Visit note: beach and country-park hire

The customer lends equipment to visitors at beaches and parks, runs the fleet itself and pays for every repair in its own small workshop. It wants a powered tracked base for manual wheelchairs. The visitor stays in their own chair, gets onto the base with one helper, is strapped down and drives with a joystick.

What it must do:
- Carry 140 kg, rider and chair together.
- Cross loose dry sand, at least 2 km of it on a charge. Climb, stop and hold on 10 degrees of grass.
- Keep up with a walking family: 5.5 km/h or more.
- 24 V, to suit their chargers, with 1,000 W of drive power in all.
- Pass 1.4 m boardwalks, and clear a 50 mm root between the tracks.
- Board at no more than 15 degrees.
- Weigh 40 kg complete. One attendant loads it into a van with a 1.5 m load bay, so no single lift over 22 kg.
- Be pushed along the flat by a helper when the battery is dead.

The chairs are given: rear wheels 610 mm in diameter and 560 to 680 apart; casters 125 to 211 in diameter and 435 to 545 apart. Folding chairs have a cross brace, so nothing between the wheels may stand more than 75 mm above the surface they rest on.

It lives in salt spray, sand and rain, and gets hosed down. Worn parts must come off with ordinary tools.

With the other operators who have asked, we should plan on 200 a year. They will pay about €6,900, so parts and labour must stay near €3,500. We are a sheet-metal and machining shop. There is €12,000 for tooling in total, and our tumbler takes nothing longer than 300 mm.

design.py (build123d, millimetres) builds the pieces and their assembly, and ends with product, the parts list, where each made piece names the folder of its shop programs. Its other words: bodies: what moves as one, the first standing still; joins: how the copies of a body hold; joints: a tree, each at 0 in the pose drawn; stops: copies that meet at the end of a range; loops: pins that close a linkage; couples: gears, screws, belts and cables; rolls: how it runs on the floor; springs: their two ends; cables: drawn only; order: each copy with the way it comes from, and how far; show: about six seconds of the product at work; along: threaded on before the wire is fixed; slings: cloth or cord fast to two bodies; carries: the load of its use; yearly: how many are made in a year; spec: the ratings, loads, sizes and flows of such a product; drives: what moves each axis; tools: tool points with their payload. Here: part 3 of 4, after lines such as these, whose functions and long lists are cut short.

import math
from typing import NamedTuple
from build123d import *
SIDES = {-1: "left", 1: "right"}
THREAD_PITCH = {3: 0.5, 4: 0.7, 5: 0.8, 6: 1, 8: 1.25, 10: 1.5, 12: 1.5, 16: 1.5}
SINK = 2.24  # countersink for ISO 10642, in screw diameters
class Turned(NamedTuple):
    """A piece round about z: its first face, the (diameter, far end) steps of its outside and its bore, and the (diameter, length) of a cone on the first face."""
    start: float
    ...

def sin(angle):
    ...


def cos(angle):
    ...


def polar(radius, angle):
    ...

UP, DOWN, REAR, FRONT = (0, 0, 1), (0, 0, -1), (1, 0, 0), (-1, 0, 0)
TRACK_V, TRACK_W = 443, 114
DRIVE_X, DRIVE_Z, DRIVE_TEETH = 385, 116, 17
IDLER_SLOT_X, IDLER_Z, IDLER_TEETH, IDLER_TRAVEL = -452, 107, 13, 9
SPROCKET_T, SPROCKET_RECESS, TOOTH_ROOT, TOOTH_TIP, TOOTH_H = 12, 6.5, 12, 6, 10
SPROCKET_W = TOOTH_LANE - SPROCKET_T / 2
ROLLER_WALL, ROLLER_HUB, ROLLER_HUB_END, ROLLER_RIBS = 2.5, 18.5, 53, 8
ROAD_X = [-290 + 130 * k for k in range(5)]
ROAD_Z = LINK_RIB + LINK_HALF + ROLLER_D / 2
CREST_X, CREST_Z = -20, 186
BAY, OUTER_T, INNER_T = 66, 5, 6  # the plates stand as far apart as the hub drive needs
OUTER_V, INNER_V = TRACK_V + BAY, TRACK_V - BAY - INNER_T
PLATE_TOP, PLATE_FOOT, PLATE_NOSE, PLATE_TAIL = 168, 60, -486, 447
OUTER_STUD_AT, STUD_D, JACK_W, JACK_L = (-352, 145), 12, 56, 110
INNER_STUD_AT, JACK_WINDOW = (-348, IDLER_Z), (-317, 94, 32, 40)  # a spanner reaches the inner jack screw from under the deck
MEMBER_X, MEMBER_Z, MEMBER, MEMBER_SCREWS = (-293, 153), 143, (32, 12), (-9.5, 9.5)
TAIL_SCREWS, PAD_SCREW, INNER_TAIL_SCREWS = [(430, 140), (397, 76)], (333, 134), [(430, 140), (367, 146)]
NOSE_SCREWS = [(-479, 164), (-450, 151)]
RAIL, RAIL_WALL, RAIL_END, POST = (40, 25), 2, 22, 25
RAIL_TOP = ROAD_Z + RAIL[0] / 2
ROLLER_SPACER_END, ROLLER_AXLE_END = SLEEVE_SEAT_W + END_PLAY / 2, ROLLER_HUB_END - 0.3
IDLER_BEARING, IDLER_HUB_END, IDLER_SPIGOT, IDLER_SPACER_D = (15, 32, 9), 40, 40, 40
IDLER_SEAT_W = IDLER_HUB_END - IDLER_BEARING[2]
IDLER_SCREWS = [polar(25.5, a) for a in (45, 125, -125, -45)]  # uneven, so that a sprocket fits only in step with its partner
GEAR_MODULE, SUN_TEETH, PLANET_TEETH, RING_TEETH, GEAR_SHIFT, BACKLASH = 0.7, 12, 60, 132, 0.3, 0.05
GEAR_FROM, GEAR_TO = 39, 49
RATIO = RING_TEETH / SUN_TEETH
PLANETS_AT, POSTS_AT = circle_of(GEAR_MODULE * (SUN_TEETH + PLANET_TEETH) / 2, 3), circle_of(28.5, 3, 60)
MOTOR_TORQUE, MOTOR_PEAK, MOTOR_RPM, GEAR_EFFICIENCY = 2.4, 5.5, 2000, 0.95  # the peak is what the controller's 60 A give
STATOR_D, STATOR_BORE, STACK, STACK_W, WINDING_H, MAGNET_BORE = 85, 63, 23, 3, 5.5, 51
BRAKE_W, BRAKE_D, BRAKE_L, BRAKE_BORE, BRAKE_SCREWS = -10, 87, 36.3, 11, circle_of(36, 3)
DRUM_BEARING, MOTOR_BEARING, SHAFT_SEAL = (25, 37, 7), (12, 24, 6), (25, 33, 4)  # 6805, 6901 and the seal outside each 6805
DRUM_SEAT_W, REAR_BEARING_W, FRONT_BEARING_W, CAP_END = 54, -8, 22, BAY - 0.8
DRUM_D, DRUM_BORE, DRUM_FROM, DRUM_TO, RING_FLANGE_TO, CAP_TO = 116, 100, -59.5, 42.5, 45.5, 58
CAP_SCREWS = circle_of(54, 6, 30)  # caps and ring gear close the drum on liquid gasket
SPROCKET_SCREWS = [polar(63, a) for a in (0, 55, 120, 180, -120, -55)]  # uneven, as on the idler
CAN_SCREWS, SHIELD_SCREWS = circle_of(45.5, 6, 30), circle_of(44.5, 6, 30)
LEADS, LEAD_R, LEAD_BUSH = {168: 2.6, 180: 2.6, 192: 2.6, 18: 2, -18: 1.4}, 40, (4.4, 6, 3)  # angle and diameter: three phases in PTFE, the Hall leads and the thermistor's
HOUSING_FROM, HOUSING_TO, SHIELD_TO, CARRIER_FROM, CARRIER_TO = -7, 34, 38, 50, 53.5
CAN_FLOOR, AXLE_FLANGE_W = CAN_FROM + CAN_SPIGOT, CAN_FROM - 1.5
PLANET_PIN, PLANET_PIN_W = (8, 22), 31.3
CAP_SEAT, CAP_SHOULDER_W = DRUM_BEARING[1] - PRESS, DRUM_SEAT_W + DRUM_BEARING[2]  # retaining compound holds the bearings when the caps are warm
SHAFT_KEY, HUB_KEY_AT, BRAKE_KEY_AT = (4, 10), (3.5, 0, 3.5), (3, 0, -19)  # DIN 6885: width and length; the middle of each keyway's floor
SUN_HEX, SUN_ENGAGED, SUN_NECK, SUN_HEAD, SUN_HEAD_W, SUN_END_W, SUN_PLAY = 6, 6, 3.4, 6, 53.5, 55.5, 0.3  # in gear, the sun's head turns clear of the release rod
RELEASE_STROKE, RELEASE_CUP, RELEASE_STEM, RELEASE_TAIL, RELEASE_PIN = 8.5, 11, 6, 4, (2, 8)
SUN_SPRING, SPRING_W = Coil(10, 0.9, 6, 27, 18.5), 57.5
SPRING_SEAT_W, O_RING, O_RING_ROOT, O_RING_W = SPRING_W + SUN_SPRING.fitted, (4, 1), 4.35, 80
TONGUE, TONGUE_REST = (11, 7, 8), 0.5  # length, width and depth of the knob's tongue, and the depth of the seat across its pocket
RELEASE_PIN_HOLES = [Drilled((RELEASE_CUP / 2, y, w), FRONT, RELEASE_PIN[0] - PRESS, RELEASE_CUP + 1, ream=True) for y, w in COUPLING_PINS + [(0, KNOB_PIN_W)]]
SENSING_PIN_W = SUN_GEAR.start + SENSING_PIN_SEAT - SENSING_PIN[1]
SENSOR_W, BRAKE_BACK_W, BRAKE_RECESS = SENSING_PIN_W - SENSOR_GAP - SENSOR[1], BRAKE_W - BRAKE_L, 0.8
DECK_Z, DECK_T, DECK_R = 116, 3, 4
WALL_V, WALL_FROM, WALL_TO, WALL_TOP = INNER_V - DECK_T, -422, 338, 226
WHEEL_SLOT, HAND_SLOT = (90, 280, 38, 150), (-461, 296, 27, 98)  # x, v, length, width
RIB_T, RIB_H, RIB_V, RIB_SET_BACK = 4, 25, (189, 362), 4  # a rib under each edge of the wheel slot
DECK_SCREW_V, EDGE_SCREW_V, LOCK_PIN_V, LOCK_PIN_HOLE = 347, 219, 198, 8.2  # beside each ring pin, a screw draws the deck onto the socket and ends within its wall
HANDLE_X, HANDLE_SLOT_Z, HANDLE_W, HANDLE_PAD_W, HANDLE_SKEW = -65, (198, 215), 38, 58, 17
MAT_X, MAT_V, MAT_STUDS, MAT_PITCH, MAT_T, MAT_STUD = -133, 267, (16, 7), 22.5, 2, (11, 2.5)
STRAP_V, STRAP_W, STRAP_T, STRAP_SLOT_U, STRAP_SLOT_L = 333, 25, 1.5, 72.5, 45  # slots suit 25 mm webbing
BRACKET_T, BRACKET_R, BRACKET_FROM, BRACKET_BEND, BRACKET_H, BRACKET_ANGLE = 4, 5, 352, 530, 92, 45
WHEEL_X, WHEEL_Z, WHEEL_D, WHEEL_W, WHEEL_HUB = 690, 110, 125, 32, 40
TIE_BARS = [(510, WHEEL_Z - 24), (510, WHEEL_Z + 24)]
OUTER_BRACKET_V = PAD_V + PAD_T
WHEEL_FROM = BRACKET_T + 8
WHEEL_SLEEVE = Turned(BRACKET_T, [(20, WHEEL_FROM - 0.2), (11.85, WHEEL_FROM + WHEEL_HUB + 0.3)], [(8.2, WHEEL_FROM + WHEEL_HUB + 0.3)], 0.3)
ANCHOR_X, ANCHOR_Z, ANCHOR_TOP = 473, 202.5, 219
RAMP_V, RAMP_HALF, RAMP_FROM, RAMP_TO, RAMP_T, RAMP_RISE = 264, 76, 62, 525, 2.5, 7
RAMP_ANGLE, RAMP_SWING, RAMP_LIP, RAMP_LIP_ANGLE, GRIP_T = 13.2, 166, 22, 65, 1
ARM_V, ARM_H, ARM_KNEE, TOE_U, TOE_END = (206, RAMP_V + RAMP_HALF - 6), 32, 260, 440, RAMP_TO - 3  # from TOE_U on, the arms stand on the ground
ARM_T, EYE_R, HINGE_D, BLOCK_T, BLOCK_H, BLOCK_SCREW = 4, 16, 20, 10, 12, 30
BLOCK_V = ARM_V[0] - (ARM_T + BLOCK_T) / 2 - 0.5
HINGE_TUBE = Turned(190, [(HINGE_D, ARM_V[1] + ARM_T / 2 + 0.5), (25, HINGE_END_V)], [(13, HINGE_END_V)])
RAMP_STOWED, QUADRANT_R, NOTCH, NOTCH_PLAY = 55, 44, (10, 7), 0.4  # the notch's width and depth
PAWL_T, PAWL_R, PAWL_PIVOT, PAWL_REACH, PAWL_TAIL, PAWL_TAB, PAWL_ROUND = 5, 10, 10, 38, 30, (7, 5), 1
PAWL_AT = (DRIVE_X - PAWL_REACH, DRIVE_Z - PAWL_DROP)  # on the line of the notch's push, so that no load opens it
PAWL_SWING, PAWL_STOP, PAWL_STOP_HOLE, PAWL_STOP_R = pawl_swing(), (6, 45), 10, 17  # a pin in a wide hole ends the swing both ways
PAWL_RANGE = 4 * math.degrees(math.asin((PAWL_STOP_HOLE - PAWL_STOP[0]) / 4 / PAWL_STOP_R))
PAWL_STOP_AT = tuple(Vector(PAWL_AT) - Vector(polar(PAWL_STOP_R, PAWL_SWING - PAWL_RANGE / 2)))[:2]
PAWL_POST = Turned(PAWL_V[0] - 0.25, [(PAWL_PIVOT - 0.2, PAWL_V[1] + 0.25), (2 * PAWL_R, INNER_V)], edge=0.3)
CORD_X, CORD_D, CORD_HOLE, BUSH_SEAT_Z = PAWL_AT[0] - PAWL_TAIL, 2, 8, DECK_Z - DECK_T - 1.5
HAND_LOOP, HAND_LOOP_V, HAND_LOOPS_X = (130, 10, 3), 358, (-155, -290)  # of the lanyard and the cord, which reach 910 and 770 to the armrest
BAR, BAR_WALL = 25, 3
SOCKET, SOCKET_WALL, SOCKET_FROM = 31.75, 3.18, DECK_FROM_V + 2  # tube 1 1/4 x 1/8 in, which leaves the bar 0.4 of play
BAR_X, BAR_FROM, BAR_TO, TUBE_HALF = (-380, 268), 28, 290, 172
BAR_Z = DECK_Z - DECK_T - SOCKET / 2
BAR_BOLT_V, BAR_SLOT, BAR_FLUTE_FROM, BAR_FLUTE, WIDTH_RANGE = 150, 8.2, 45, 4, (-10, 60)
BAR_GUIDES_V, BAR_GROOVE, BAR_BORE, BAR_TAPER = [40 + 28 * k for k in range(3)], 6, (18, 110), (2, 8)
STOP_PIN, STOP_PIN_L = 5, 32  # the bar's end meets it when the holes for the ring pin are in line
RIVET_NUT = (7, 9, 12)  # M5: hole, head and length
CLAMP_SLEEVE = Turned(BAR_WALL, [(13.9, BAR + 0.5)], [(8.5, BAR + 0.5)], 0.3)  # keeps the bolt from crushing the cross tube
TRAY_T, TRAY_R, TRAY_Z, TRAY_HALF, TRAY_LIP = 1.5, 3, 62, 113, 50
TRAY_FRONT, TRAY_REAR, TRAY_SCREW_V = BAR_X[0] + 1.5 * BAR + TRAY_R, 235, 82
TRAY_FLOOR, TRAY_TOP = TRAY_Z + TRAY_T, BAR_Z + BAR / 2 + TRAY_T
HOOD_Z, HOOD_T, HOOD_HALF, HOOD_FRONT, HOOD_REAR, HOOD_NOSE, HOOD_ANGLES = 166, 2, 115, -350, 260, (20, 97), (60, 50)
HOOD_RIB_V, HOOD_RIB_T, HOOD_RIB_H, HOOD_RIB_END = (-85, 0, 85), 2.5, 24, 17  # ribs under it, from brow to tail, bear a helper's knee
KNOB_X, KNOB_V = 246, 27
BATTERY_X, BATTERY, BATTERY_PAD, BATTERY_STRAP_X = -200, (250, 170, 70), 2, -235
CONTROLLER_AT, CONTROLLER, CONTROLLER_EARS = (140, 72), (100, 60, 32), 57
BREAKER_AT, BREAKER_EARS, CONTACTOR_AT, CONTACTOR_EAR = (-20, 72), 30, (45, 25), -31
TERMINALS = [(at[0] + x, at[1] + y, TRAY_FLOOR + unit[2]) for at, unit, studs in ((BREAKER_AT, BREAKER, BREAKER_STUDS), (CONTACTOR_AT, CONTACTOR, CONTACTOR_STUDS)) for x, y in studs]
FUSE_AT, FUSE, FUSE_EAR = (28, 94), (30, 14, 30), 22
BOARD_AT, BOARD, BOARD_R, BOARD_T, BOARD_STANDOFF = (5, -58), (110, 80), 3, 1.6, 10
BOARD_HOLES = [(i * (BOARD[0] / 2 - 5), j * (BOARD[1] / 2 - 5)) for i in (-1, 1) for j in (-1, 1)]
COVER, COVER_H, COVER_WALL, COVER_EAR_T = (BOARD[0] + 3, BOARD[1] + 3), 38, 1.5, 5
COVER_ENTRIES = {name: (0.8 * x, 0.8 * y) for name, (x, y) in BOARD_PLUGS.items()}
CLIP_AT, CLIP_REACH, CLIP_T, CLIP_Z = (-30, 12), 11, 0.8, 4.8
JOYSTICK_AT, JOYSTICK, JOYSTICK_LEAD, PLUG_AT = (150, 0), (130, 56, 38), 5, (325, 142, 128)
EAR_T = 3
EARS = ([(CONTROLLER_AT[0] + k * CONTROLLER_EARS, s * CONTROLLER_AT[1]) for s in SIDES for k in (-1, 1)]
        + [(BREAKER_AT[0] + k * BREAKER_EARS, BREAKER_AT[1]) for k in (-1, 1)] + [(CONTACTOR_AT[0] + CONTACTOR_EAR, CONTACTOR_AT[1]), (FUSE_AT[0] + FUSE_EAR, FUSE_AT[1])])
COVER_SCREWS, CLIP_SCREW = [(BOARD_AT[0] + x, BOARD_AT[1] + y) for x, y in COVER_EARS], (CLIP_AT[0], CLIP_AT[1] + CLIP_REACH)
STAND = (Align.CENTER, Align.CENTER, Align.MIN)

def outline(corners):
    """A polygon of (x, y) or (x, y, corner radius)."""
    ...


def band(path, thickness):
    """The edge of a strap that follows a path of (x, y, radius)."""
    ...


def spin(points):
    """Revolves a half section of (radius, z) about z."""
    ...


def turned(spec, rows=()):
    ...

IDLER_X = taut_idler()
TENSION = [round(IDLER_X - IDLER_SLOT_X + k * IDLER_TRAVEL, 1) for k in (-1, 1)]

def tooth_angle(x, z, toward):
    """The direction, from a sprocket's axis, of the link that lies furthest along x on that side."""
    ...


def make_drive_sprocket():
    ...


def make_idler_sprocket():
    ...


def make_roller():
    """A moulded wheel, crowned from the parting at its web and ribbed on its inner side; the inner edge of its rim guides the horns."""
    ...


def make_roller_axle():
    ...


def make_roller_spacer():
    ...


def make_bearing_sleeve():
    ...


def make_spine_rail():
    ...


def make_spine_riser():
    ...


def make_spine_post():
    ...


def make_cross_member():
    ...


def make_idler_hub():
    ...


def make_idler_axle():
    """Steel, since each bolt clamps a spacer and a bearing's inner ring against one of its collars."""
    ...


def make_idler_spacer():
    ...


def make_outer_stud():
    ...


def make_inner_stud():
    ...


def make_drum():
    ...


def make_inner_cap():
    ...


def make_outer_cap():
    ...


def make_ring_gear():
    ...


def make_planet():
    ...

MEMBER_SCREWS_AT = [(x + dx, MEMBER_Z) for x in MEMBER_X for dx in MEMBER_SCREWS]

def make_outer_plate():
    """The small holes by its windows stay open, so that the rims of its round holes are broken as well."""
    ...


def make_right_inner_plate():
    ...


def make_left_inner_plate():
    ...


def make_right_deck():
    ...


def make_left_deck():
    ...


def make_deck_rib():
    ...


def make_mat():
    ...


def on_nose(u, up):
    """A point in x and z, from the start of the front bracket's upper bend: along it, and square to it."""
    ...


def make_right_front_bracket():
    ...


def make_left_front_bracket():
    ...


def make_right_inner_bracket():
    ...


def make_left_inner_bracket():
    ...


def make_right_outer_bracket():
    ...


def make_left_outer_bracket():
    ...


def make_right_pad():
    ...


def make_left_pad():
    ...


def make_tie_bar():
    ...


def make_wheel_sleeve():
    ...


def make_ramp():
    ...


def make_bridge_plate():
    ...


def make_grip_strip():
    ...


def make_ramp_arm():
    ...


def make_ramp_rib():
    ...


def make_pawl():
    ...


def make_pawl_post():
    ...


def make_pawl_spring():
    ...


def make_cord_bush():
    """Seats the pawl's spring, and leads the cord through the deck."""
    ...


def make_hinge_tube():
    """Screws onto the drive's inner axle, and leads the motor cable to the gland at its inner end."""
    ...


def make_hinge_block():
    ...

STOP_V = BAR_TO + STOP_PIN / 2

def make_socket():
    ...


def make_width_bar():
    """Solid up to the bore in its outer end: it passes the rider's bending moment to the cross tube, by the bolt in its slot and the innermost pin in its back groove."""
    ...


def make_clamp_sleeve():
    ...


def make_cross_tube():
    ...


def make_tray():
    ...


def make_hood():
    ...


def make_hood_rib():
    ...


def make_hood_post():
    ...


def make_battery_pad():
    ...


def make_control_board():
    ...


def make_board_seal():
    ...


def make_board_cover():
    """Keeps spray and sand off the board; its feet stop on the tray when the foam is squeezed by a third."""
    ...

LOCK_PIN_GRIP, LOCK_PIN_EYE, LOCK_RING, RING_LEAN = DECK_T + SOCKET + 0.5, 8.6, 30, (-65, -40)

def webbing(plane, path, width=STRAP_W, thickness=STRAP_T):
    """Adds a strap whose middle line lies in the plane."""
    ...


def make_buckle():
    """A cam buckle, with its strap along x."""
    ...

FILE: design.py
def make_hook():
    """A snap hook that lies flat, with the bar for the webbing on y."""
    with BuildPart() as part:
        with BuildSketch(Plane.XY.offset(-2.5)):
            add(outline([(-2.5, -19, 5), (22, -19, 8), (68, -13, 11), (68, 13, 11), (22, 19, 8), (-2.5, 19, 5)]))
            add(outline([(2.5, -14, 1), (21, -14, 4), (63, -8.5, 7), (63, 8.5, 7), (21, 14, 4), (2.5, 14, 1)]), mode=Mode.SUBTRACT)
        extrude(amount=5)
        chamfer(part.edges().group_by(Axis.Z)[-1] + part.edges().group_by(Axis.Z)[0], 1.2)
        with Locations((0, 0, -2.5)):
            Box(8, STRAP_W + 2, STRAP_T, align=STAND, mode=Mode.SUBTRACT)  # room for the webbing under the bar
    return part.part


STRAP_Z, HOOK_X = DECK_Z + MAT_T + MAT_STUD[1] + STRAP_T / 2, 66
STRAP_FALL = ((-478, 200), (-405, STRAP_Z))


def fitting(shape, plane, at, angle):
    # A buckle or a hook lies along the strap, in one piece with it
    along = plane.from_local_coords(polar(1, angle)) - plane.origin
    add(Plane(plane.from_local_coords(at), x_dir=along, z_dir=plane.z_dir.cross(along)) * shape)


def make_front_strap():
    top, buckle, hook = BRACKET_R + BRACKET_T + STRAP_T / 2, make_buckle(), make_hook()
    (x0, z0), (x1, z1) = STRAP_FALL
    with BuildPart() as part:
        webbing(Plane.XZ, [on_nose(STRAP_SLOT_U, -2), (*on_nose(STRAP_SLOT_U, top), 1.2), (*on_nose(91, top), 1.2), (*on_nose(91, -25), 20), (x0, z0, 20), (x1, z1, 40),
                           (-60, STRAP_Z, 200), (25, 134, 50), (HOOK_X - 10, DECK_Z + 5, 20), (HOOK_X + 3, DECK_Z + 5)])
        webbing(Plane.XZ, [on_nose(STRAP_SLOT_U, 0), (*on_nose(STRAP_SLOT_U, -7), 4), on_nose(91, -15)])  # sewn back on itself
        webbing(Plane.XZ, [(-425, 141), (-370, 166, 50), (-300, STRAP_Z + 1, 40), (-235, STRAP_Z + 1)])  # loose end
        fitting(buckle, Plane.XZ, (0.65 * x0 + 0.35 * x1, 0.65 * z0 + 0.35 * z1), math.degrees(math.atan2(z1 - z0, x1 - x0)))
        fitting(hook, Plane.XZ, (HOOK_X, DECK_Z + 2.5), 0)
    return part.part


def anchor_loop(v, z):
    """Adds the end of a rear strap that is sewn through the inner bracket, and falls from there to v and z."""
    out, top = INNER_V + STRAP_T / 2, ANCHOR_TOP + STRAP_T / 2
    near = out - BRACKET_T - STRAP_T
    webbing(Plane.YZ, [(near, top), (near, ANCHOR_Z, 1), (out, ANCHOR_Z, 1), (out, top, 1), (near + 2, top)])
    webbing(Plane.YZ, [(near + 3, top), (v, top, 4), (v, z)])


def make_right_rear_strap():
    strands, low, high, hook_z, buckle, hook = (364.6, 361.6, 358.6), 24, 176, 112, make_buckle(), make_hook()
    with BuildPart() as part:
        anchor_loop(strands[0], high)
        webbing(Plane.YZ, [(strands[0], high), (strands[0], low, 1.4), (strands[1], low, 1.4), (strands[1], high, 1.4), (strands[2], high, 1.4), (strands[2], hook_z - 1)])
        with Locations((0, strands[1], high - 20)):
            Box(STRAP_W + 2, 9, 12)  # elastic keeper
        fitting(buckle, Plane.YZ, (strands[0], low + 18), -90)
        fitting(hook, Plane.YZ, (strands[2], hook_z), -90)
    return part.part


RAMP_HOOK_V = 264
RAMP_HOOK_Z = DRIVE_Z - (ANCHOR_X - DRIVE_X) * sin(RAMP_ANGLE) / cos(RAMP_ANGLE) + (GRIP_T + RAMP_RISE + 2.5) / cos(RAMP_ANGLE)


def make_left_rear_strap():
    v, buckle, wrap = 348, make_buckle(), 2.5 / cos(RAMP_ANGLE) + STRAP_T / 2
    over, under, behind = RAMP_HOOK_Z + wrap, RAMP_HOOK_Z - wrap + STRAP_T, RAMP_HOOK_V - wrap
    loops = [(v, 158), (v, 131, 8), (326, 131, 8), (312, 176, 18), (262, 176, 18), (256, 128, 6), (242, 128, 6), (232, 148, 5), (208, 140, 6), (208, 118, 5), (behind - 12, 118, 5),
             (behind - 5, over, 4), (RAMP_HOOK_V + wrap, over, 1), (RAMP_HOOK_V + wrap, under, 1), (behind - 1, under)]
    slope = Vector(1, 0, -sin(RAMP_ANGLE) / cos(RAMP_ANGLE))
    with BuildPart() as part:
        anchor_loop(v, 148)
        fitting(buckle, Plane.YZ, (v, 185), 90)
        for path in (loops, [(behind, under), (behind, over)]):
            extrude(Pos(slope * (-STRAP_W / 2)) * (Plane.YZ * band(path, STRAP_T)), amount=STRAP_W * slope.length, dir=slope)
        mirror(about=Plane.XZ, mode=Mode.REPLACE)
    return part.part


def make_carry_handle():
    """Padded webbing from the deck's wall over the track and round the outer plate."""
    gap, slot, top = STRAP_T / 2, HANDLE_SLOT_Z[0], 246
    inside, behind, outside, within = WALL_V - gap, INNER_V + gap, OUTER_V + OUTER_T + gap, OUTER_V - gap
    strap = [(behind, 229), (behind, slot, 1), (inside, slot, 1), (inside, 230, 10), (388, top, 15), (outside, top, 22), (outside, PLATE_FOOT - gap, 1),
             (within, PLATE_FOOT - gap, 1), (within, PLATE_TOP + 6, 5), (outside - 2, PLATE_TOP + 20)]
    pad = [(382, top - 5), (400, top + 1, 30), (450, top + 5, 200), (509, top + 1, 22), (517, 228)]
    plane = Plane((0, WALL_V, 0), x_dir=(*polar(1, 90 + HANDLE_SKEW), 0), z_dir=(*polar(1, HANDLE_SKEW), 0))
    with BuildPart() as part:
        for path, width, thickness in ((strap, HANDLE_W, STRAP_T), (pad, HANDLE_PAD_W, 14)):
            edge = band([((v - WALL_V) / cos(HANDLE_SKEW), *rest) for v, *rest in path], thickness)
            extrude(Pos(-width / 2, 0, 0) * (plane * edge), amount=width, dir=REAR)
    return part.part


# Standard parts

HEADS = {"ISO4762": {3: (5.5, 3), 4: (7, 4), 5: (8.5, 5), 10: (16, 10)}, "ISO7380": {3: (5.7, 1.65), 4: (7.6, 2.2), 5: (9.5, 2.75), 6: (10.5, 3.3), 8: (14, 4.4)}}
HEXAGON = {4: (7, 2.8, 5), 5: (8, 3.5, 6.2), 6: (10, 4, 7), 8: (13, 5.3, 9.2), 10: (16, 6.4, 11.4), 12: (18, 7.5, 14.3), 16: (24, 10, 19.6)}  # across flats, bolt head, lock nut


def hexagon(size, height, z=0):
    with BuildSketch(Plane.XY.offset(z)) as flats:
        RegularPolygon(size / 2, 6, major_radius=False)
    return Solid.extrude(flats.sketch.face(), (0, 0, height))


def make_screw(kind, d, length):
    tip = [(0, -length), (0.4 * d, -length), (d / 2, 0.1 * d - length)]
    with BuildPart() as part:
        if kind == "ISO4017":
            spin(tip + [(d / 2, 0), (0, 0)])
            add(hexagon(*HEXAGON[d][:2]))
        elif kind == "flanged":
            spin(tip + [(d / 2, 0), (1.5 * d, 0), (1.5 * d, 1.1), (4.5, 2), (0, 2)])
            add(hexagon(HEXAGON[d][0], 6.6))
        elif kind == "ISO10642":
            spin(tip + [(d / 2, (1 - SINK) * d / 2), (SINK * d / 2, 0), (0, 0)])
            add(hexagon(0.6 * d, -0.4 * d), mode=Mode.SUBTRACT)
        else:
            across_head, height = HEADS[kind][d]
            crown = [(across_head / 2, height, 0.1 * d)] if kind == "ISO4762" else [(across_head / 2, 0.15 * height), (0.42 * across_head, 0.65 * height, 0.3 * d), (0.4 * d, height)]
            spin(tip + [(d / 2, 0), (across_head / 2, 0), *crown, (0, height)])
            add(hexagon((0.8 if kind == "ISO4762" else 0.62) * d, -0.6 * height, height), mode=Mode.SUBTRACT)
    return part.part


def make_nut(d, height=None):
    """A plain nut of that height, or a nylon-insert nut."""
    flats, _, locked = HEXAGON[d]
    with BuildPart() as part:
        add(hexagon(flats, height or 0.74 * locked))
        Cylinder(0.46 * flats, height or locked, align=STAND)
        Cylinder(d / 2, height or locked, align=STAND, mode=Mode.SUBTRACT)
    return part.part


def make_rivet_nut():
    # Drawn without the collar that setting raises behind the wall
    hole, head, length = RIVET_NUT
    with BuildPart() as part:
        spin([(2.8, 0), (head / 2, 0), (hole / 2, (hole - head) / 2), (hole / 2, 0.4 - length), (hole / 2 - 0.4, -length), (2.5, -length), (2.5, -length / 2), (2.8, -length / 2)])
    return part.part


def make_shaft_seal():
    """The main lip faces the grease, at z = 0, and the dust lip the outside."""
    shaft, seat, width = SHAFT_SEAL[0] / 2, SHAFT_SEAL[1] / 2, SHAFT_SEAL[2]
    with BuildPart() as part:
        spin([(seat - 1, 0), (seat - 0.3, 0), (seat, 0.4), (seat, width), (shaft, width), (shaft, width - 0.4), (shaft + 0.9, width - 1.4), (shaft, 1), (shaft, 0.6), (shaft + 0.6, 0.2),
              (shaft + 1.5, 0.2), (shaft + 1.8, width - 1.2), (seat - 1, width - 1.2)])
    return part.part


def make_rod_seal():
    with BuildPart() as part:
        Torus(sum(O_RING) / 2, O_RING[1] / 2)
    return part.part


def make_ring(bore, outside, height):
    """A washer, shim or standoff."""
    return turned(Turned(0, [(outside, height)], [(bore, height)], 0.1))


def make_pin(d, length):
    return turned(Turned(0, [(d, length)], edge=0.1 * d))


def race(bore, outside):
    return bore + 0.32 * (outside - bore)


def make_inner_ring(bore, outside, width):
    return make_ring(bore, race(bore, outside), width)


def make_outer_ring(bore, outside, width):
    return turned(Turned(0, [(outside, width)], [(race(bore, outside) + 0.1, width)], 0.2))


def make_needle_cup():
    with BuildPart() as part:
        spin([(4.3, 0), (6, 0, 0.4), (6, 8, 0.4), (4.3, 8), (4.3, 7.5), (5.5, 7.5), (5.5, 0.5), (4.3, 0.5)])
    return part.part


def make_needles():
    with BuildPart() as part:
        spin([(4.45, 0.6), (5.1, 0.6), (5.1, 7.4), (4.45, 7.4)])
        with Locations((0, 0, 4)):
            with PolarLocations(4.75, 15):
                Cylinder(0.74, 5.8)
    return part.part


def make_key(width, length):
    with BuildPart() as part:
        with BuildSketch():
            SlotOverall(length, width)
        extrude(amount=width)
    return part.part


# Where the copies stand, and the order in which they go together

PLACES, BODIES, STANDARD = {}, {"centre": []}, {}
JOINS, JOINTS, STOPS, COUPLES, LOOPS, SPRINGS, DRIVES, SLINGS, ORDER = ([] for _ in range(9))
SCREW_NAMES = {"ISO4762": "Cap screw", "ISO7380": "Button screw", "ISO10642": "Countersunk screw", "ISO4017": "Bolt", "flanged": "Flange bolt"}
OVER = Rot(180, 0, 0)


def spot(at, z_dir=UP, x_dir=REAR):
    return Plane(at, x_dir=x_dir, z_dir=z_dir).location


def on_track(s, x, z, w=0):
    """A place in a track module, with its z outward."""
    return spot((x, s * (TRACK_V + w), z), (0, s, 0))


def facing(place):
    return [round(k, 6) for k in Plane(place).z_dir]


def fit(piece, body, *places):
    """Gives the piece more copies, and returns their names."""
    first = len(PLACES.setdefault(piece, [])) + 1
    PLACES[piece] += places
    names = [f"{piece}-{first + k}" for k in range(len(places))]
    BODIES.setdefault(body, []).extend(names)
    return names


def copies(piece, shape):
    return [place * shape for place in PLACES[piece]]


def join(firsts, seconds, kind):
    JOINS.extend([a, b, kind] for a in firsts for b in seconds)


def put(names, way=None, travel=150, **more):
    return {"put": names, **({"from": list(way), "travel": travel} if way else {}), **more}


def group(name, steps):
    ORDER.append({"group": name, "steps": steps})
    return ["@" + name]


def screws(kind, d, length, body, places):
    """The step that drives in a set of screws."""
    piece = f"{SCREW_NAMES[kind]} M{d}x{length}"
    STANDARD[piece] = {"bought": f"{kind} M{d}x{length}", "finish": "stainless steel"}
    return put(fit(piece, body, *places), facing(places[0]), length + 2)


def lock_nuts(d, body, places, depth=0):
    STANDARD[f"Lock nut M{d}"] = {"bought": f"ISO10511 M{d}"}
    return put(fit(f"Lock nut M{d}", body, *places), facing(places[0]), depth + 2 * d)


def bearing(size, inner_body, outer_body, *places):
    return fit(f"Bearing {size} inner", inner_body, *places), fit(f"Bearing {size} outer", outer_body, *places)


def joint(name, kind, on, moves, place, axis, **more):
    JOINTS.append({"name": name, "type": kind, "on": on, "moves": moves, "at": list(place.position), "axis": list(axis), **more})


FORWARD_TURN = (0, -1, 0)


def freewheel(s, side, module, shaft, outer_axle, still, rotor_at):
    """Pulled out and given a quarter turn, the knob parts the track from motor and brake, so that a helper can push the base on level ground.

    It has no place in between: turned back, it snaps home when the base is nudged. Until then it stands out, the alarm sounds and neither track drives.
    """
    out, spinning, sliding, release = (0, s, 0), f"{side} rotor", f"{side} sun", f"{side} freewheel"
    seats = [still * Pos(0, 0, w) for w in (SPRING_W, SPRING_SEAT_W)]
    sun, feeler = fit("Sun gear", sliding, rotor_at), fit("Sensing pin", sliding, rotor_at * Pos(0, 0, SENSING_PIN_W))
    rod, knob, spring = fit("Release rod", release, still), fit("Release knob", release, still), fit("Sun spring", module, seats[0])
    pins = fit("Release pin", release, *[still * spot((-RELEASE_PIN[1] / 2, *hole.at[1:]), REAR, UP) for hole in RELEASE_PIN_HOLES])
    seal = fit("Rod seal", release, still * Pos(0, 0, O_RING_W))
    join(feeler, sun, "glue")
    join(pins, rod, "press")
    join(pins[2:], knob, "press")
    joint(release, "turn-slide", module, release, still, out, range={"slide": [0, RELEASE_STROKE], "turn": [0, 90]}, after={f"{release}.slide": TONGUE[2] + 0.2})
    joint(sliding, "slide", spinning, sliding, still, out, range=[0, RELEASE_STROKE])
    STOPS.extend([{"joint": f"{release}.slide", "at": 0, "between": knob + outer_axle}, {"joint": f"{release}.slide", "at": RELEASE_STROKE, "between": rod + outer_axle},
                  {"joint": sliding, "at": 0, "between": sun + shaft}])
    LOOPS.append({"between": [sliding, release], "type": "ball", "at": list((still * Pos(0, 0, (SUN_HEAD_W + SUN_END_W) / 2)).position), "axis": list(out)})  # the head swivels in the cup
    SPRINGS.append({"copy": spring[0], "from": [release, list(seats[0].position)], "to": [module, list(seats[1].position)]})
    unit = group(sliding, [put(sun), put(feeler, (0, -s, 0), 10), put(rod, out, 10), put(pins[:2], REAR, 12), put(seal, in_place="opened")])
    return sun, [put(unit, out, 100), put(spring, out, 70)], [put(knob, out, 25), put(pins[2:], REAR, 15)]


def hub_drive(s, side, module):
    """Motor, brake and planet carrier stand still between the stub axles; the ring gear turns the drum with the sprockets.

    Gears, needle bearings and the seals' lips are packed with 25 g of lithium EP grease; the gear shield keeps it from motor and brake.
    """
    out, inward, turning, spinning = (0, s, 0), (0, -s, 0), f"{side} drum", f"{side} rotor"
    still, turn = on_track(s, DRIVE_X, DRIVE_Z), -s * tooth_angle(DRIVE_X, DRIVE_Z, 1)
    drum_at, rotor_at = still * Rot(0, 0, turn), still * Rot(0, 0, -turn * RATIO)

    shaft, hub, magnets = fit("Motor shaft", spinning, rotor_at), fit("Rotor hub", spinning, rotor_at), fit("Magnet ring", spinning, rotor_at * Pos(0, 0, STACK_W))
    key_places = [rotor_at * spot(at, REAR, UP) for at in (HUB_KEY_AT, BRAKE_KEY_AT)]
    hub_key, brake_key = (fit("Shaft key", spinning, place) for place in key_places)
    rear, front = (bearing("6901", spinning, module, still * Pos(0, 0, w)) for w in (REAR_BEARING_W, FRONT_BEARING_W))
    join(hub_key + brake_key + rear[0] + front[0], shaft, "press")
    join(magnets, hub, "glue")
    rotor = group(spinning, [put(shaft), put(hub_key, facing(key_places[0]), 10), put(hub, inward, 60), put(magnets, out, 60), put(rear[0] + rear[1], inward, 40),
                             put(front[0] + front[1], out, 40), put(brake_key, facing(key_places[1]), 10)])

    housing, gear_shield, brake_shield, inner_axle, outer_axle = (fit(name, module, still) for name in ("Motor housing", "Gear shield", "Brake shield", "Inner axle", "Outer axle"))
    stack, windings, hall = (fit(name, module, still * Pos(0, 0, STACK_W)) for name in ("Stator stack", "Stator windings", "Hall board"))
    sun, sun_steps, knob_steps = freewheel(s, side, module, shaft, outer_axle, still, rotor_at)
    holder, sensor = fit("Sensor holder", module, still), fit("Gear sensor", module, still * Pos(0, 0, SENSOR_W))
    brake_at = Pos(0, 0, BRAKE_W) * OVER
    brake = fit("Brake body", module, still * brake_at) + fit("Brake armature", module, still * brake_at) + fit("Brake disc", spinning, rotor_at * brake_at)
    pins = fit("Planet pin", module, *[still * Pos(x, y, PLANET_PIN_W) for x, y in PLANETS_AT])
    shims = [fit("Planet shim", module, *[still * Pos(x, y, w) for x, y in PLANETS_AT]) for w in (SHIELD_TO, GEAR_TO)]
    bushes = fit("Lead bush", module, *[still * Pos(*polar(LEAD_R, angle), BRAKE_W) for angle in LEADS])
    ring = fit("Ring gear", turning, drum_at)
    join(stack, housing, "glue")
    join(pins, gear_shield, "press")
    join(bushes, brake_shield, "press")
    join(holder, brake[:1], "glue")
    steps = [put(housing), put(stack + windings + hall, inward, 60), put(gear_shield, out, 30),
             screws("ISO10642", 3, 10, module, [still * Pos(x, y, SHIELD_TO) for x, y in SHIELD_SCREWS]), put(rotor, inward, 90), put(brake_shield, inward, 40), put(bushes, inward, 10), put(brake, inward, 30),
             screws("ISO4762", 4, 40, module, [still * brake_at * Pos(x, y, BRAKE_L) for x, y in BRAKE_SCREWS]), put(holder, inward, 20), put(sensor, inward, 20),
             put(fit("Brake can", module, still), inward, 60), put(inner_axle, inward, 20),
             screws("ISO4762", 3, 55, module, [still * Pos(x, y, AXLE_FLANGE_W) * OVER for x, y in CAN_SCREWS]), put(pins, out, 30), put(shims[0], out, 30)]
    for k, (x, y) in enumerate(PLANETS_AT, 1):
        name, place = f"{side} planet {k}", still * Pos(x, y, 0) * Rot(0, 0, 180 / PLANET_TEETH + turn * RING_TEETH / PLANET_TEETH)
        planet, cup, needles = fit("Planet", name, place), *(fit(piece, name, place * Pos(0, 0, GEAR_FROM + 1)) for piece in ("Needle bearing cup", "Needle bearing needles"))
        join(cup, planet, "press")
        steps.append(put(group(name, [put(planet), put(cup + needles, out, 20)]), out, 30))
        joint(name, "hinge", module, name, place, FORWARD_TURN)
        COUPLES.append({"follows": name, "drive": f"{side} track", "ratio": RING_TEETH / PLANET_TEETH, "between": planet + ring})
    COUPLES.append({"follows": spinning, "drive": name, "ratio": -PLANET_TEETH / SUN_TEETH, "between": sun + planet})
    motor = group(f"{side} motor", steps + [*sun_steps, put(shims[1], out, 20), put(fit("Carrier post", module, *[still * Pos(x, y, 0) for x, y in POSTS_AT]), out, 30), put(outer_axle, out, 70),
                                            screws("ISO10642", 4, 22, module, [still * Pos(x, y, CARRIER_TO) for x, y in POSTS_AT]), *knob_steps])

    drum = fit("Drum", turning, drum_at)
    steps, sprockets, caps = [put(drum)], [], []
    for k, way, name, seat in ((-1, inward, "Inner cap", -CAP_SHOULDER_W), (1, out, "Outer cap", DRUM_SEAT_W)):
        end = drum_at * (OVER if k < 0 else Pos())
        face, seal = end * Pos(0, 0, SPROCKET_W), fit("Shaft seal", turning, end * Pos(0, 0, CAP_END - SHAFT_SEAL[2]))
        sprockets += fit("Drive sprocket", turning, face)
        steps += [put(sprockets[-1:], way, 60), screws("ISO4762", 5, 12, turning, [face * Pos(x, y, SPROCKET_T) for x, y in SPROCKET_SCREWS])]
        cap, (inner, outer) = fit(name, turning, drum_at), bearing("6805", module, turning, still * Pos(0, 0, seat))
        join(outer + seal, cap, "press")
        caps.append(group(f"{side} {name.lower()}", [put(cap), put(inner + outer, (0, -k * s, 0), 30), put(seal, way, 10)]))
    steps += [put(caps[0], inward, 20), screws("ISO7380", 4, 10, turning, [drum_at * Pos(x, y, DRUM_FROM - 3) * OVER for x, y in CAP_SCREWS]), put(motor, out, 180), put(ring, out, 90),
              put(caps[1], out, 80), screws("ISO7380", 4, 25, turning, [drum_at * Pos(x, y, CAP_TO) for x, y in CAP_SCREWS])]
    joint(f"{side} track", "hinge", module, turning, still, FORWARD_TURN)
    joint(spinning, "hinge", module, spinning, still, FORWARD_TURN)
    gain = RATIO * GEAR_EFFICIENCY
    DRIVES.append({"joint": f"{side} track", "by": stack + magnets, "rated": int(MOTOR_TORQUE * gain), "peak": int(MOTOR_PEAK * gain), "speed": 6 * MOTOR_RPM / RATIO, "brake": True})
    return group(f"{side} drive", steps), sprockets


def idler(s, side):
    out, inward, turning, sliding = (0, s, 0), (0, -s, 0), f"{side} idler", f"{side} tensioner"
    still = on_track(s, IDLER_X, IDLER_Z)
    hub_at = still * Rot(0, 0, -s * tooth_angle(IDLER_X, IDLER_Z, -1))
    hub, axle_ = fit("Idler hub", turning, hub_at), fit("Idler axle", sliding, still)
    steps, sprockets = [put(hub)], []
    for way, end in ((inward, OVER), (out, Pos())):
        face = hub_at * end * Pos(0, 0, SPROCKET_W)
        sprockets += fit("Idler sprocket", turning, face)
        inner, outer = bearing("6002", sliding, turning, still * end * Pos(0, 0, IDLER_SEAT_W))
        join(outer, hub, "press")
        steps += [put(sprockets[-1:], way, 30), screws("ISO4762", 5, 12, turning, [face * Pos(x, y, SPROCKET_T) for x, y in IDLER_SCREWS])] + [put(axle_, out, 130)] * (way == out)
        steps.append(put(inner + outer, way, 45))
    steps += [put(fit("Idler spacer", sliding, still * end), way, 35) for way, end in ((inward, OVER), (out, Pos()))]
    joint(turning, "hinge", sliding, turning, still, FORWARD_TURN)
    return group(turning, steps), sprockets

def spine(s, side, module):
    """A welded beam inside the track, with five pairs of road rollers and one pair under the upper run."""
    out, inward, y = (0, s, 0), (0, -s, 0), s * TRACK_V
    rail = fit("Spine rail", module, spot((ROAD_X[0] - RAIL_END, y, ROAD_Z), REAR, UP))
    riser, posts = fit("Spine riser", module, Pos(CREST_X, y, RAIL_TOP)), fit("Spine post", module, *[Pos(x, y, RAIL_TOP) for x in MEMBER_X])
    members = fit("Cross member", module, *[on_track(s, x, MEMBER_Z) for x in MEMBER_X])
    join(riser + posts, rail, "weld")
    JOINS.extend([post, member, "weld"] for post, member in zip(posts, members))
    stations = [on_track(s, x, ROAD_Z) for x in ROAD_X] + [on_track(s, CREST_X, CREST_Z)]
    sleeves = fit("Bearing sleeve", module, *stations)
    join(sleeves[:-1], rail, "weld")
    join(sleeves[-1:], riser, "weld")
    steps, rollers = [put(rail), put(riser + posts, UP, 20), put(members, UP, 20), put(sleeves, out, 60)], {}
    for k, (middle, sleeve) in enumerate(zip(stations, sleeves), 1):
        name, ends = f"{side} rollers {k}", ((inward, middle * OVER), (out, middle))
        steps += [put(fit("Roller spacer", name, middle), out, 70), put(fit("Roller axle", name, middle), out, 90)]
        for way, end in ends:
            inner, outer = bearing("6001", name, module, end * Pos(0, 0, ROLLER_SPACER_END))
            join(outer, [sleeve], "press")
            rollers[name] = fit("Roller", name, end)
            steps += [put(inner + outer, way, 40), put(rollers[name], way, 35), screws("flanged", 6, 12, name, [end * Pos(0, 0, ROLLER_HUB_END)])]
        joint(name, "hinge", module, name, middle, FORWARD_TURN)
    return group(f"{side} spine", steps), rollers


def tensioner(s, side, module, plates):
    """Two jack screws push the idler forward in its slots, and its axle bolts clamp it there."""
    sliding, clamps, jacks, pressed = f"{side} tensioner", [], [], []
    for k, name, (x, z), plate, t, bolt in ((-1, "Inner stud", INNER_STUD_AT, plates[0], INNER_T, "ISO4762"), (1, "Outer stud", OUTER_STUD_AT, plates[1], OUTER_T, "ISO4017")):
        way, body, aim = (0, k * s, 0), f"{side} {'outer' if k > 0 else 'inner'} jack", Vector(x - IDLER_X, 0, z - IDLER_Z).normalized()
        stud = fit(name, module, spot((x, s * TRACK_V, z), way, aim))
        join(stud, plate, "press")
        pressed.append(put(stud, (0, -k * s, 0), 40))
        head = spot(Vector(IDLER_X, s * (TRACK_V + k * JACK_W), IDLER_Z) + aim * (IDLER_SPACER_D / 2 + JACK_L), aim, (0, 1, 0))
        jacks.append(screws("ISO4017", 6, JACK_L, body, [head]))
        face = spot((IDLER_X, s * (TRACK_V + k * (BAY + t)), IDLER_Z), way)
        clamps.append([put(fit("Idler washer", sliding, face), way, 10), screws(bolt, 10, 25, sliding, [face * Pos(0, 0, 2.5)])])
        joint(body, "screw", module, body, head, aim, pitch=THREAD_PITCH[6], range=[-360 * (TENSION[1] - 1), -360 * TENSION[0]], after={f"{side} tension": TENSION[1]})
    joint(f"{side} tension", "slide", module, sliding, face, FRONT, range=list(TENSION), holds_by=clamps[1][0]["put"] + plates[1],
          after={f"{side} {name} jack": -360 * TENSION[0] for name in ("inner", "outer")})
    return pressed, jacks, clamps


def latch(s, side, module, plate, deck):
    """The steps that put the pawl's post and stop on the inner plate, the pawl on the post and its spring on the pawl's tail, and the bush into the deck."""
    name, out, inward, (x, z) = f"{side} latch", (0, s, 0), (0, -s, 0), PAWL_AT
    pivot, seat = Pos(x, s * ARM_V[1], z), (CORD_X, s * ARM_V[1], z + PAWL_R)
    post, pawl, spring = fit("Pawl post", module, spot((x, 0, z), out)), fit("Pawl", name, pivot), fit("Pawl spring", module, Pos(seat))
    stop = fit("Pawl stop", module, spot((PAWL_STOP_AT[0], s * (INNER_V + INNER_T - 1), PAWL_STOP_AT[1]), inward))
    bush = fit("Cord bush", module, Pos(*seat[:2], 0))
    join(stop, plate, "press")
    join(bush, deck, "glue")
    ends = [round(PAWL_SWING - PAWL_RANGE, 1), round(PAWL_SWING, 1)]
    joint(name, "hinge", module, name, pivot, FORWARD_TURN, range=ends, after={f"{side} ramp": RAMP_STOWED})
    STOPS.extend({"joint": name, "at": at, "between": pawl + stop} for at in ends)
    SPRINGS.append({"copy": spring[0], "from": [name, list(seat)], "to": [module, [*seat[:2], BUSH_SEAT_Z]]})
    return (pawl, [put(stop, inward, 20), put(post, inward, 20), screws("ISO10642", 6, 20, module, [spot((x, s * (INNER_V + INNER_T), z), out)])],
            [put(pawl, inward, 20), screws("flanged", 6, 12, module, [spot((x, s * PAWL_POST.start, z), inward)]), put(spring, UP, 20)], put(bush, DOWN, 20))


def ramp(s, side, module, deck, pawl):
    """Down, it lies on the ground and follows it. The rider pulls it up by its lanyard until it latches, and lets it down on the lanyard with the latch's cord drawn.

    With the cord drawn, it also folds over the deck for transport.
    """
    name, inward = f"{side} ramp", (0, -s, 0)
    place, hinge = Pos(DRIVE_X, s * RAMP_V, DRIVE_Z) * Rot(0, RAMP_ANGLE, 0), (DRIVE_X, s * BLOCK_V, DRIVE_Z)
    sheet, strip = fit("Ramp", name, place), fit("Grip strip", name, place)
    arms = fit("Ramp arm", name, *[place * Pos(0, s * (v - RAMP_V), 0) for v in ARM_V])
    bridge, rib = (fit(piece, name, place * Pos(0, s * (sum(ARM_V) / 2 - RAMP_V), 0)) for piece in ("Bridge plate", "Ramp rib"))
    join(arms, sheet + bridge, "weld")
    join(rib, sheet, "weld")
    join(strip, sheet + bridge, "glue")
    joint(name, "hinge", module, name, place, FORWARD_TURN, range=[0, RAMP_SWING], holds_by=pawl + arms[1:])
    STOPS.append({"joint": name, "at": RAMP_SWING, "between": sheet + deck})
    return strip, [put(group(name, [put(sheet), put(arms + rib, facing(place * OVER), 20), put(bridge, facing(place), 20), put(strip, facing(place), 30)]), inward, 220),
                   put(fit("Hinge block", module, Pos(*hinge)), inward, 60, turn={"at": list(hinge), "axis": [0, 1, 0], "angle": 90}),
                   screws("ISO7380", 5, 25, module, [Pos(DRIVE_X - BLOCK_SCREW, s * BLOCK_V, DRIVE_Z + BLOCK_H)]),
                   lock_nuts(5, module, [Pos(DRIVE_X - BLOCK_SCREW, s * BLOCK_V, DECK_Z - DECK_T) * OVER]),
                   put(fit("Cable gland", module, spot((DRIVE_X, s * HINGE_TUBE.start, DRIVE_Z), inward)), inward, 20)]


def anti_tip_wheel(s, side, module):
    name, out, place = f"{side} anti-tip wheel", (0, s, 0), on_track(s, WHEEL_X, WHEEL_Z)
    end = WHEEL_SLEEVE.outside[-1][1]
    joint(name, "hinge", module, name, place, FORWARD_TURN)
    wheel = [copy for piece in ("Wheel centre", "Wheel tyre") for copy in fit(piece, name, place * Pos(0, 0, WHEEL_FROM))]
    sleeve = group(name, [put(fit("Wheel sleeve", module, place)), put(wheel, out, 50)])
    return [put(sleeve, out, 40), put(fit("Washer M8", module, place * Pos(0, 0, end)), out, 10), screws("ISO4017", 8, 70, module, [place * Pos(0, 0, end + 1.6)]),
            lock_nuts(8, module, [place * OVER * Pos(0, 0, BRACKET_T)])]


def straps(s, side, module, bracket, anchor, deck, strip):
    # Each strap passes through a slot or an eye, and is sewn back on itself, not knotted
    front, rear = fit("Front strap", module, Pos(0, s * STRAP_V, 0)), fit(f"{side.title()} rear strap", module if s > 0 else f"{side} ramp", Pos(ANCHOR_X, 0, 0))
    join(front, bracket, "tie")
    join(rear, anchor, "tie")
    steps = [put(front, in_place="threaded"), put(rear, in_place="threaded")]
    if s > 0:
        handle = fit("Carry handle", module, Pos(HANDLE_X, 0, 0))
        join(handle, deck, "tie")
        return steps + [put(handle, in_place="threaded")]
    hook = fit("Strap hook", f"{side} ramp", Pos(ANCHOR_X, -RAMP_HOOK_V, RAMP_HOOK_Z) * Rot(0, RAMP_ANGLE, 0) * Rot(0, 0, -90))
    join(rear, hook, "tie")
    join(hook, strip, "rests")  # in use it is hooked to the chair before the ramp is raised
    SLINGS.append(rear + [module, f"{side} ramp"])
    return [put(hook, UP, 60)] + steps


def track_module(s, side):
    module, out, inward, hand = f"{side} module", (0, s, 0), (0, -s, 0), side.title()
    outside = lambda v, places: [spot((x, s * v, z), out) for x, z in places]
    inside = lambda v, places: [spot((x, s * v, z), inward) for x, z in places]
    handed = lambda name: fit(f"{hand} {name}", module, Pos())
    axle_at, middle = [(DRIVE_X, DRIVE_Z)], Pos(0, s * TRACK_V, 0)

    inner_plate, outer_plate = handed("inner plate"), fit("Outer plate", module, Pos(0, s * (OUTER_V + OUTER_T / 2), 0))
    sockets = fit("Socket", module, *[spot((x, 0, BAR_Z), out, (-s, 0, 0)) for x in BAR_X])
    join(sockets, inner_plate, "weld")
    stop_pins = fit("Stop pin", module, *[spot((x - STOP_PIN_L / 2, s * STOP_V, BAR_Z), REAR, UP) for x in BAR_X])
    JOINS.extend([pin, socket, "press"] for pin, socket in zip(stop_pins, sockets))
    studs, jacks, clamps = tensioner(s, side, module, (inner_plate, outer_plate))
    (backbone, rollers), (front, idler_sprockets), (drive, sprockets) = spine(s, side, module), idler(s, side), hub_drive(s, side, module)
    track = fit("Track", module, middle) + fit("Track pin heads", module, middle)
    COUPLES.append({"follows": f"{side} idler", "drive": f"{side} track", "between": [idler_sprockets[1], sprockets[1]], "belt": track[0]})
    for k, (name, roller) in enumerate(rollers.items()):
        leader, wheel = (f"{side} track", sprockets[0]) if k else (f"{side} idler", idler_sprockets[0])
        COUPLES.append({"follows": name, "drive": leader, "between": roller + [wheel], "belt": track[0]})

    inner_bracket, deck, nose = handed("inner bracket"), handed("deck"), handed("front bracket")
    mat, hinge_tube = fit("Mat", module, Pos(MAT_X, s * MAT_V, DECK_Z)), fit("Hinge tube", module, *outside(0, axle_at))
    join(mat, deck, "glue")
    ribs = fit("Deck rib", module, *[Pos(WHEEL_SLOT[0] + k * (WHEEL_SLOT[2] / 2 + RIB_SET_BACK + RIB_T / 2), s * sum(RIB_V) / 2, DECK_Z - DECK_T) for k in (-1, 1)])
    join(ribs, deck, "weld")
    pawl, post_steps, pawl_steps, bush = latch(s, side, module, inner_plate, deck)
    strip, ramp_steps = ramp(s, side, module, deck, pawl)
    loops = fit("Hand loop", module, *[Pos(x, s * HAND_LOOP_V, DECK_Z) for x in HAND_LOOPS_X])
    join(loops, deck, "rests")
    inner_face, outer_face = INNER_V - BRACKET_T, OUTER_BRACKET_V + BRACKET_T
    return deck, sockets, group(module, [
        put(inner_plate), put(sockets, inward, 20), put(stop_pins, FRONT, 40), studs[0], *post_steps, put(backbone, out, 100), screws("ISO10642", 6, 20, module, inside(INNER_V, MEMBER_SCREWS_AT)),
        put(front, out, 100), *clamps[0], jacks[0], put(drive, out, 100), put(inner_bracket, inward, 70),
        screws("ISO7380", 6, 10, module, inside(inner_face, INNER_TAIL_SCREWS)),
        put(fit("Axle washer", module, *inside(inner_face, axle_at)), inward, 40), put(fit("Thin axle nut", module, *inside(inner_face - 3, axle_at)), inward, 40), put(hinge_tube, inward, 30),
        put(group(f"{side} outer plate", [put(outer_plate), studs[1]]), out, 60), screws("ISO7380", 6, 20, module, outside(OUTER_V + OUTER_T, MEMBER_SCREWS_AT)), *clamps[1], jacks[1],
        put(track, in_place="wound"), put(handed("pad"), out, 80), screws("ISO4762", 5, 10, module, outside(OUTER_BRACKET_V, [PAD_SCREW])),
        put(fit("Tie bar", module, *outside(0, TIE_BARS)), out, 160), screws("ISO7380", 6, 16, module, inside(inner_face, TIE_BARS)), put(handed("outer bracket"), out, 100),
        screws("ISO7380", 5, 14, module, outside(outer_face, TAIL_SCREWS)), screws("ISO7380", 6, 16, module, outside(outer_face, TIE_BARS)),
        put(fit("Axle washer", module, *outside(outer_face, axle_at)), out, 40), put(fit("Axle nut", module, *outside(outer_face + 3, axle_at)), out, 40), *anti_tip_wheel(s, side, module),
        *pawl_steps, put(group(f"{side} deck", [put(deck), put(ribs, DOWN, 20), bush]), UP, 160), screws("ISO7380", 6, 16, module, [Pos(x, s * DECK_SCREW_V, DECK_Z) for x in BAR_X]),
        lock_nuts(6, module, [Pos(x, s * DECK_SCREW_V, BAR_Z + SOCKET / 2 - SOCKET_WALL) * OVER for x in BAR_X], SOCKET),
        screws("ISO7380", 5, 6, module, [Pos(x, s * EDGE_SCREW_V, DECK_Z) for x in BAR_X]), put(nose, inward, 40),
        screws("ISO7380", 6, 14, module, inside(WALL_V - BRACKET_T, NOSE_SCREWS)), put(mat, UP, 30), *ramp_steps, put(loops, UP, 30), *straps(s, side, module, nose, inner_bracket, deck, strip)])


def beam(x, name):
    """A cross tube with the two bars that slide on it; a bolt clamps each, and a row of pins guides it."""
    back = x + 1.5 * BAR
    tube_ = fit("Cross tube", "centre", spot((x + BAR, 0, BAR_Z), (0, -1, 0)))
    guides = fit("Guide pin", "centre", *[spot((back, s * v, BAR_Z), FRONT, UP) for s in SIDES for v in BAR_GUIDES_V])
    bars = [fit("Width bar", f"{side} module", spot((x, 0, BAR_Z), (0, s, 0)))[0] for s, side in SIDES.items()]
    bolts = lambda at, way: [spot((at, s * BAR_BOLT_V, BAR_Z), way, UP) for s in SIDES]
    sleeves, washers = fit("Clamp sleeve", "centre", *bolts(back - BAR, REAR)), fit("Washer M8", "centre", *bolts(x - BAR / 2, FRONT))
    clamps, nuts = screws("ISO7380", 8, 65, "centre", bolts(x - BAR / 2 - 1.6, FRONT)), lock_nuts(8, "centre", bolts(back - BAR + CLAMP_SLEEVE.outside[0][1], REAR))
    rivet_nuts = fit("Rivet nut", "centre", *[Pos(x + BAR, s * TRAY_SCREW_V, BAR_Z + BAR / 2) for s in SIDES])
    join(guides, tube_, "press")
    join(rivet_nuts, tube_, "crimp")
    return group(name, [put(tube_), put(rivet_nuts, UP, 20), put(guides, REAR, 40), put(sleeves, REAR, 30), put(bars, FRONT, 40), put(washers, FRONT, 10), clamps, nuts]), bars, clamps["put"], washers


def board_cover(tray):
    """The steps that close the board in, and that clip the joystick's lead to the tray."""
    floor, clip_top = Pos(*BOARD_AT, TRAY_FLOOR), TRAY_FLOOR + 2 * CLIP_T
    cover, grommets = fit("Board cover", "centre", floor), fit("Grommet", "centre", *[floor * Pos(x, y, COVER_H) for x, y in COVER_ENTRIES.values()])
    seal = fit("Board seal", "centre", floor)
    join(grommets, cover, "snap")
    join(seal, tray, "glue")
    return [put(seal, UP, 80), put(group("board cover", [put(cover), put(grommets, UP, 10)]), UP, 80),
            screws("ISO7380", 4, 14, "centre", [Pos(x, y, TRAY_Z) * OVER for x, y in COVER_SCREWS]), lock_nuts(4, "centre", [Pos(x, y, TRAY_FLOOR + COVER_EAR_T) for x, y in COVER_SCREWS]),
            put(fit("Cable clip", "centre", Pos(*CLIP_AT, TRAY_FLOOR)), UP, 80), screws("ISO7380", 5, 12, "centre", [Pos(*CLIP_SCREW, TRAY_Z) * OVER]), lock_nuts(5, "centre", [Pos(*CLIP_SCREW, clip_top)])]


def centre_section():
    """The tray on its two beams, with the electrics in it."""
    tray = fit("Tray", "centre", Pos())
    (front, bars, clamps, washers), (rear, *_) = beam(BAR_X[0], "front beam"), beam(BAR_X[1], "rear beam")
    for (s, side), bar, clamp, washer in zip(SIDES.items(), bars, clamps, washers):
        joint(f"{side} width", "slide", "centre", f"{side} module", Pos(BAR_X[0], s * BAR_BOLT_V, BAR_Z), (0, s, 0), range=list(WIDTH_RANGE), holds_by=[washer, bar])
        STOPS.extend({"joint": f"{side} width", "at": at, "between": [bar, clamp]} for at in WIDTH_RANGE)
    standoffs = fit("Standoff", "centre", *[Pos(BOARD_AT[0] + x, BOARD_AT[1] + y, TRAY_Z) for x, y in BOARD_HOLES])
    join(standoffs, tray, "press")
    bolts, posts, board_z = [(x + BAR, k * TRAY_SCREW_V) for x in BAR_X for k in SIDES], [(KNOB_X, k * KNOB_V) for k in SIDES], TRAY_Z + BOARD_STANDOFF
    units = (fit("Motor controller", "centre", *[Pos(CONTROLLER_AT[0], s * CONTROLLER_AT[1], TRAY_FLOOR) for s in SIDES])
             + [fit(name, "centre", Pos(*at, TRAY_FLOOR))[0] for name, at in (("Fuse holder", FUSE_AT), ("Breaker", BREAKER_AT), ("Contactor", CONTACTOR_AT))])
    boots = fit("Terminal boot", "centre", *[Pos(*at) for at in TERMINALS])
    join(boots[:2], units[-2:-1], "press")
    join(boots[2:], units[-1:], "press")
    steps = [put(tray), put(standoffs, DOWN, 20), put(fit("Hood post", "centre", *[Pos(x, y, 0) for x, y in posts]), UP, 20),
             screws("ISO7380", 6, 12, "centre", [Pos(x, y, TRAY_TOP - TRAY_T) * OVER for x, y in posts]), put(front, DOWN, 70), put(rear, DOWN, 70),
             screws("ISO7380", 5, 14, "centre", [Pos(x, y, TRAY_TOP) for x, y in bolts]),
             put(units, UP, 80), screws("ISO7380", 4, 12, "centre", [Pos(x, y, TRAY_Z) * OVER for x, y in EARS]), lock_nuts(4, "centre", [Pos(x, y, TRAY_FLOOR + EAR_T) for x, y in EARS]),
             put(boots, UP, 30), put(fit("Control board", "centre", Pos(*BOARD_AT, board_z)), UP, 80),
             screws("ISO7380", 3, 6, "centre", [Pos(BOARD_AT[0] + x, BOARD_AT[1] + y, board_z + BOARD_T) for x, y in BOARD_HOLES])]
    ORDER.extend(steps + board_cover(tray))
    return tray


def finish(tray):
    """The modules slide onto the bars and are pinned; then battery, joystick and hood."""
    decks = []
    for s, side in SIDES.items():
        deck, sockets, module = track_module(s, side)
        heads = [Pos(x, s * LOCK_PIN_V, DECK_Z) for x in BAR_X]
        pins = fit("Lock pin", f"{side} module", *heads)
        rings = fit("Lock pin ring", f"{side} module", *[head * Pos(0, 0, LOCK_PIN_EYE) * Rot(lean, 0, 0) for head, lean in zip(heads, RING_LEAN)])
        JOINS.extend([pin, socket, "snap"] for pin, socket in zip(pins, sockets))
        ORDER.extend([put(module, (0, s, 0), 200), put(pins + rings, UP, 60), put(fit("Motor plug", f"{side} module", spot((PLUG_AT[0], s * PLUG_AT[1], PLUG_AT[2]), REAR, UP)), UP, 40)])
        decks += deck
    seat = Pos(BATTERY_X, 0, TRAY_FLOOR)
    pad, battery = fit("Battery pad", "centre", seat), fit("Battery", "centre", seat * Pos(0, 0, BATTERY_PAD))
    strap, joystick = fit("Battery strap", "centre", Pos(BATTERY_STRAP_X, 0, TRAY_FLOOR + BATTERY_PAD)), fit("Joystick", "centre", Pos(*JOYSTICK_AT, TRAY_FLOOR))
    knobs = [Pos(KNOB_X, k * KNOB_V, HOOD_Z) for k in SIDES]
    hood, ribs = fit("Hood", "centre", Pos()), fit("Hood rib", "centre", *[Pos(0, v, 0) for v in HOOD_RIB_V])
    join(ribs, hood, "weld")
    join(pad, tray, "glue")
    join(strap, battery, "tie")  # drawn tight by its cam buckle
    join(joystick, tray, "rests")
    leg = Vector(cos(2 * HOOD_ANGLES[0]), 0, sin(2 * HOOD_ANGLES[0]))
    ribbed = group("hood", [put(hood), put(ribs, -leg, 70)])
    ORDER.extend([put(pad, UP, 80), put(battery, UP, 80), put(strap, in_place="tied"), put(joystick, UP, 80),
                  put(ribbed, leg, 90),
                  put(fit("Knob", "centre", *knobs) + fit("Knob stud", "centre", *knobs), UP, 20)])
    return decks


DECKS = finish(centre_section())

if __name__ == "__main__":
    assembly = Compound(children=[
        *copies("Tray", make_tray()),  # Tray
        *copies("Cross tube", make_cross_tube()),  # Cross tube
        *copies("Width bar", make_width_bar()),  # Width bar
        *copies("Hood", make_hood()),  # Hood
        *copies("Hood rib", make_hood_rib()),  # Hood rib
        *copies("Hood post", make_hood_post()),  # Hood post
        *copies("Control board", make_control_board()),  # Control board
        *copies("Battery pad", make_battery_pad()),  # Battery pad
        *copies("Left inner plate", make_left_inner_plate()),  # Left inner plate
        *copies("Right inner plate", make_right_inner_plate()),  # Right inner plate
        *copies("Outer plate", make_outer_plate()),  # Outer plate
        *copies("Socket", make_socket()),  # Socket
        *copies("Left deck", make_left_deck()),  # Left deck
        *copies("Right deck", make_right_deck()),  # Right deck
        *copies("Deck rib", make_deck_rib()),  # Deck rib
        *copies("Mat", make_mat()),  # Mat
        *copies("Left front bracket", make_left_front_bracket()),  # Left front bracket
        *copies("Right front bracket", make_right_front_bracket()),  # Right front bracket
        *copies("Left inner bracket", make_left_inner_bracket()),  # Left inner bracket
        *copies("Right inner bracket", make_right_inner_bracket()),  # Right inner bracket
        *copies("Left outer bracket", make_left_outer_bracket()),  # Left outer bracket
        *copies("Right outer bracket", make_right_outer_bracket()),  # Right outer bracket
        *copies("Left pad", make_left_pad()),  # Left pad
        *copies("Right pad", make_right_pad()),  # Right pad
        *copies("Tie bar", make_tie_bar()),  # Tie bar
        *copies("Wheel sleeve", make_wheel_sleeve()),  # Wheel sleeve
        *copies("Ramp", make_ramp()),  # Ramp
        *copies("Ramp arm", make_ramp_arm()),  # Ramp arm
        *copies("Ramp rib", make_ramp_rib()),  # Ramp rib
        *copies("Bridge plate", make_bridge_plate()),  # Bridge plate
        *copies("Grip strip", make_grip_strip()),  # Grip strip
        *copies("Hinge tube", make_hinge_tube()),  # Hinge tube
        *copies("Hinge block", make_hinge_block()),  # Hinge block
        *copies("Pawl", make_pawl()),  # Pawl
        *copies("Pawl post", make_pawl_post()),  # Pawl post
        *copies("Pawl spring", make_pawl_spring()),  # Pawl spring
        *copies("Cord bush", make_cord_bush()),  # Cord bush
        *copies("Clamp sleeve", make_clamp_sleeve()),  # Clamp sleeve
        *copies("Board cover", make_board_cover()),  # Board cover
        *copies("Board seal", make_board_seal()),  # Board seal
        *copies("Spine rail", make_spine_rail()),  # Spine rail
        *copies("Spine riser", make_spine_riser()),  # Spine riser
        *copies("Spine post", make_spine_post()),  # Spine post
        *copies("Cross member", make_cross_member()),  # Cross member
        *copies("Bearing sleeve", make_bearing_sleeve()),  # Bearing sleeve
        *copies("Roller", make_roller()),  # Roller
        *copies("Roller axle", make_roller_axle()),  # Roller axle
        *copies("Roller spacer", make_roller_spacer()),  # Roller spacer
        *copies("Idler hub", make_idler_hub()),  # Idler hub
        *copies("Idler sprocket", make_idler_sprocket()),  # Idler sprocket
        *copies("Idler axle", make_idler_axle()),  # Idler axle
        *copies("Idler spacer", make_idler_spacer()),  # Idler spacer
        *copies("Inner stud", make_inner_stud()),  # Inner stud
        *copies("Outer stud", make_outer_stud()),  # Outer stud
        *copies("Drum", make_drum()),  # Drum
        *copies("Drive sprocket", make_drive_sprocket()),  # Drive sprocket
        *copies("Inner cap", make_inner_cap()),  # Inner cap
        *copies("Outer cap", make_outer_cap()),  # Outer cap
        *copies("Ring gear", make_ring_gear()),  # Ring gear
        *copies("Planet", make_planet()),  # Planet
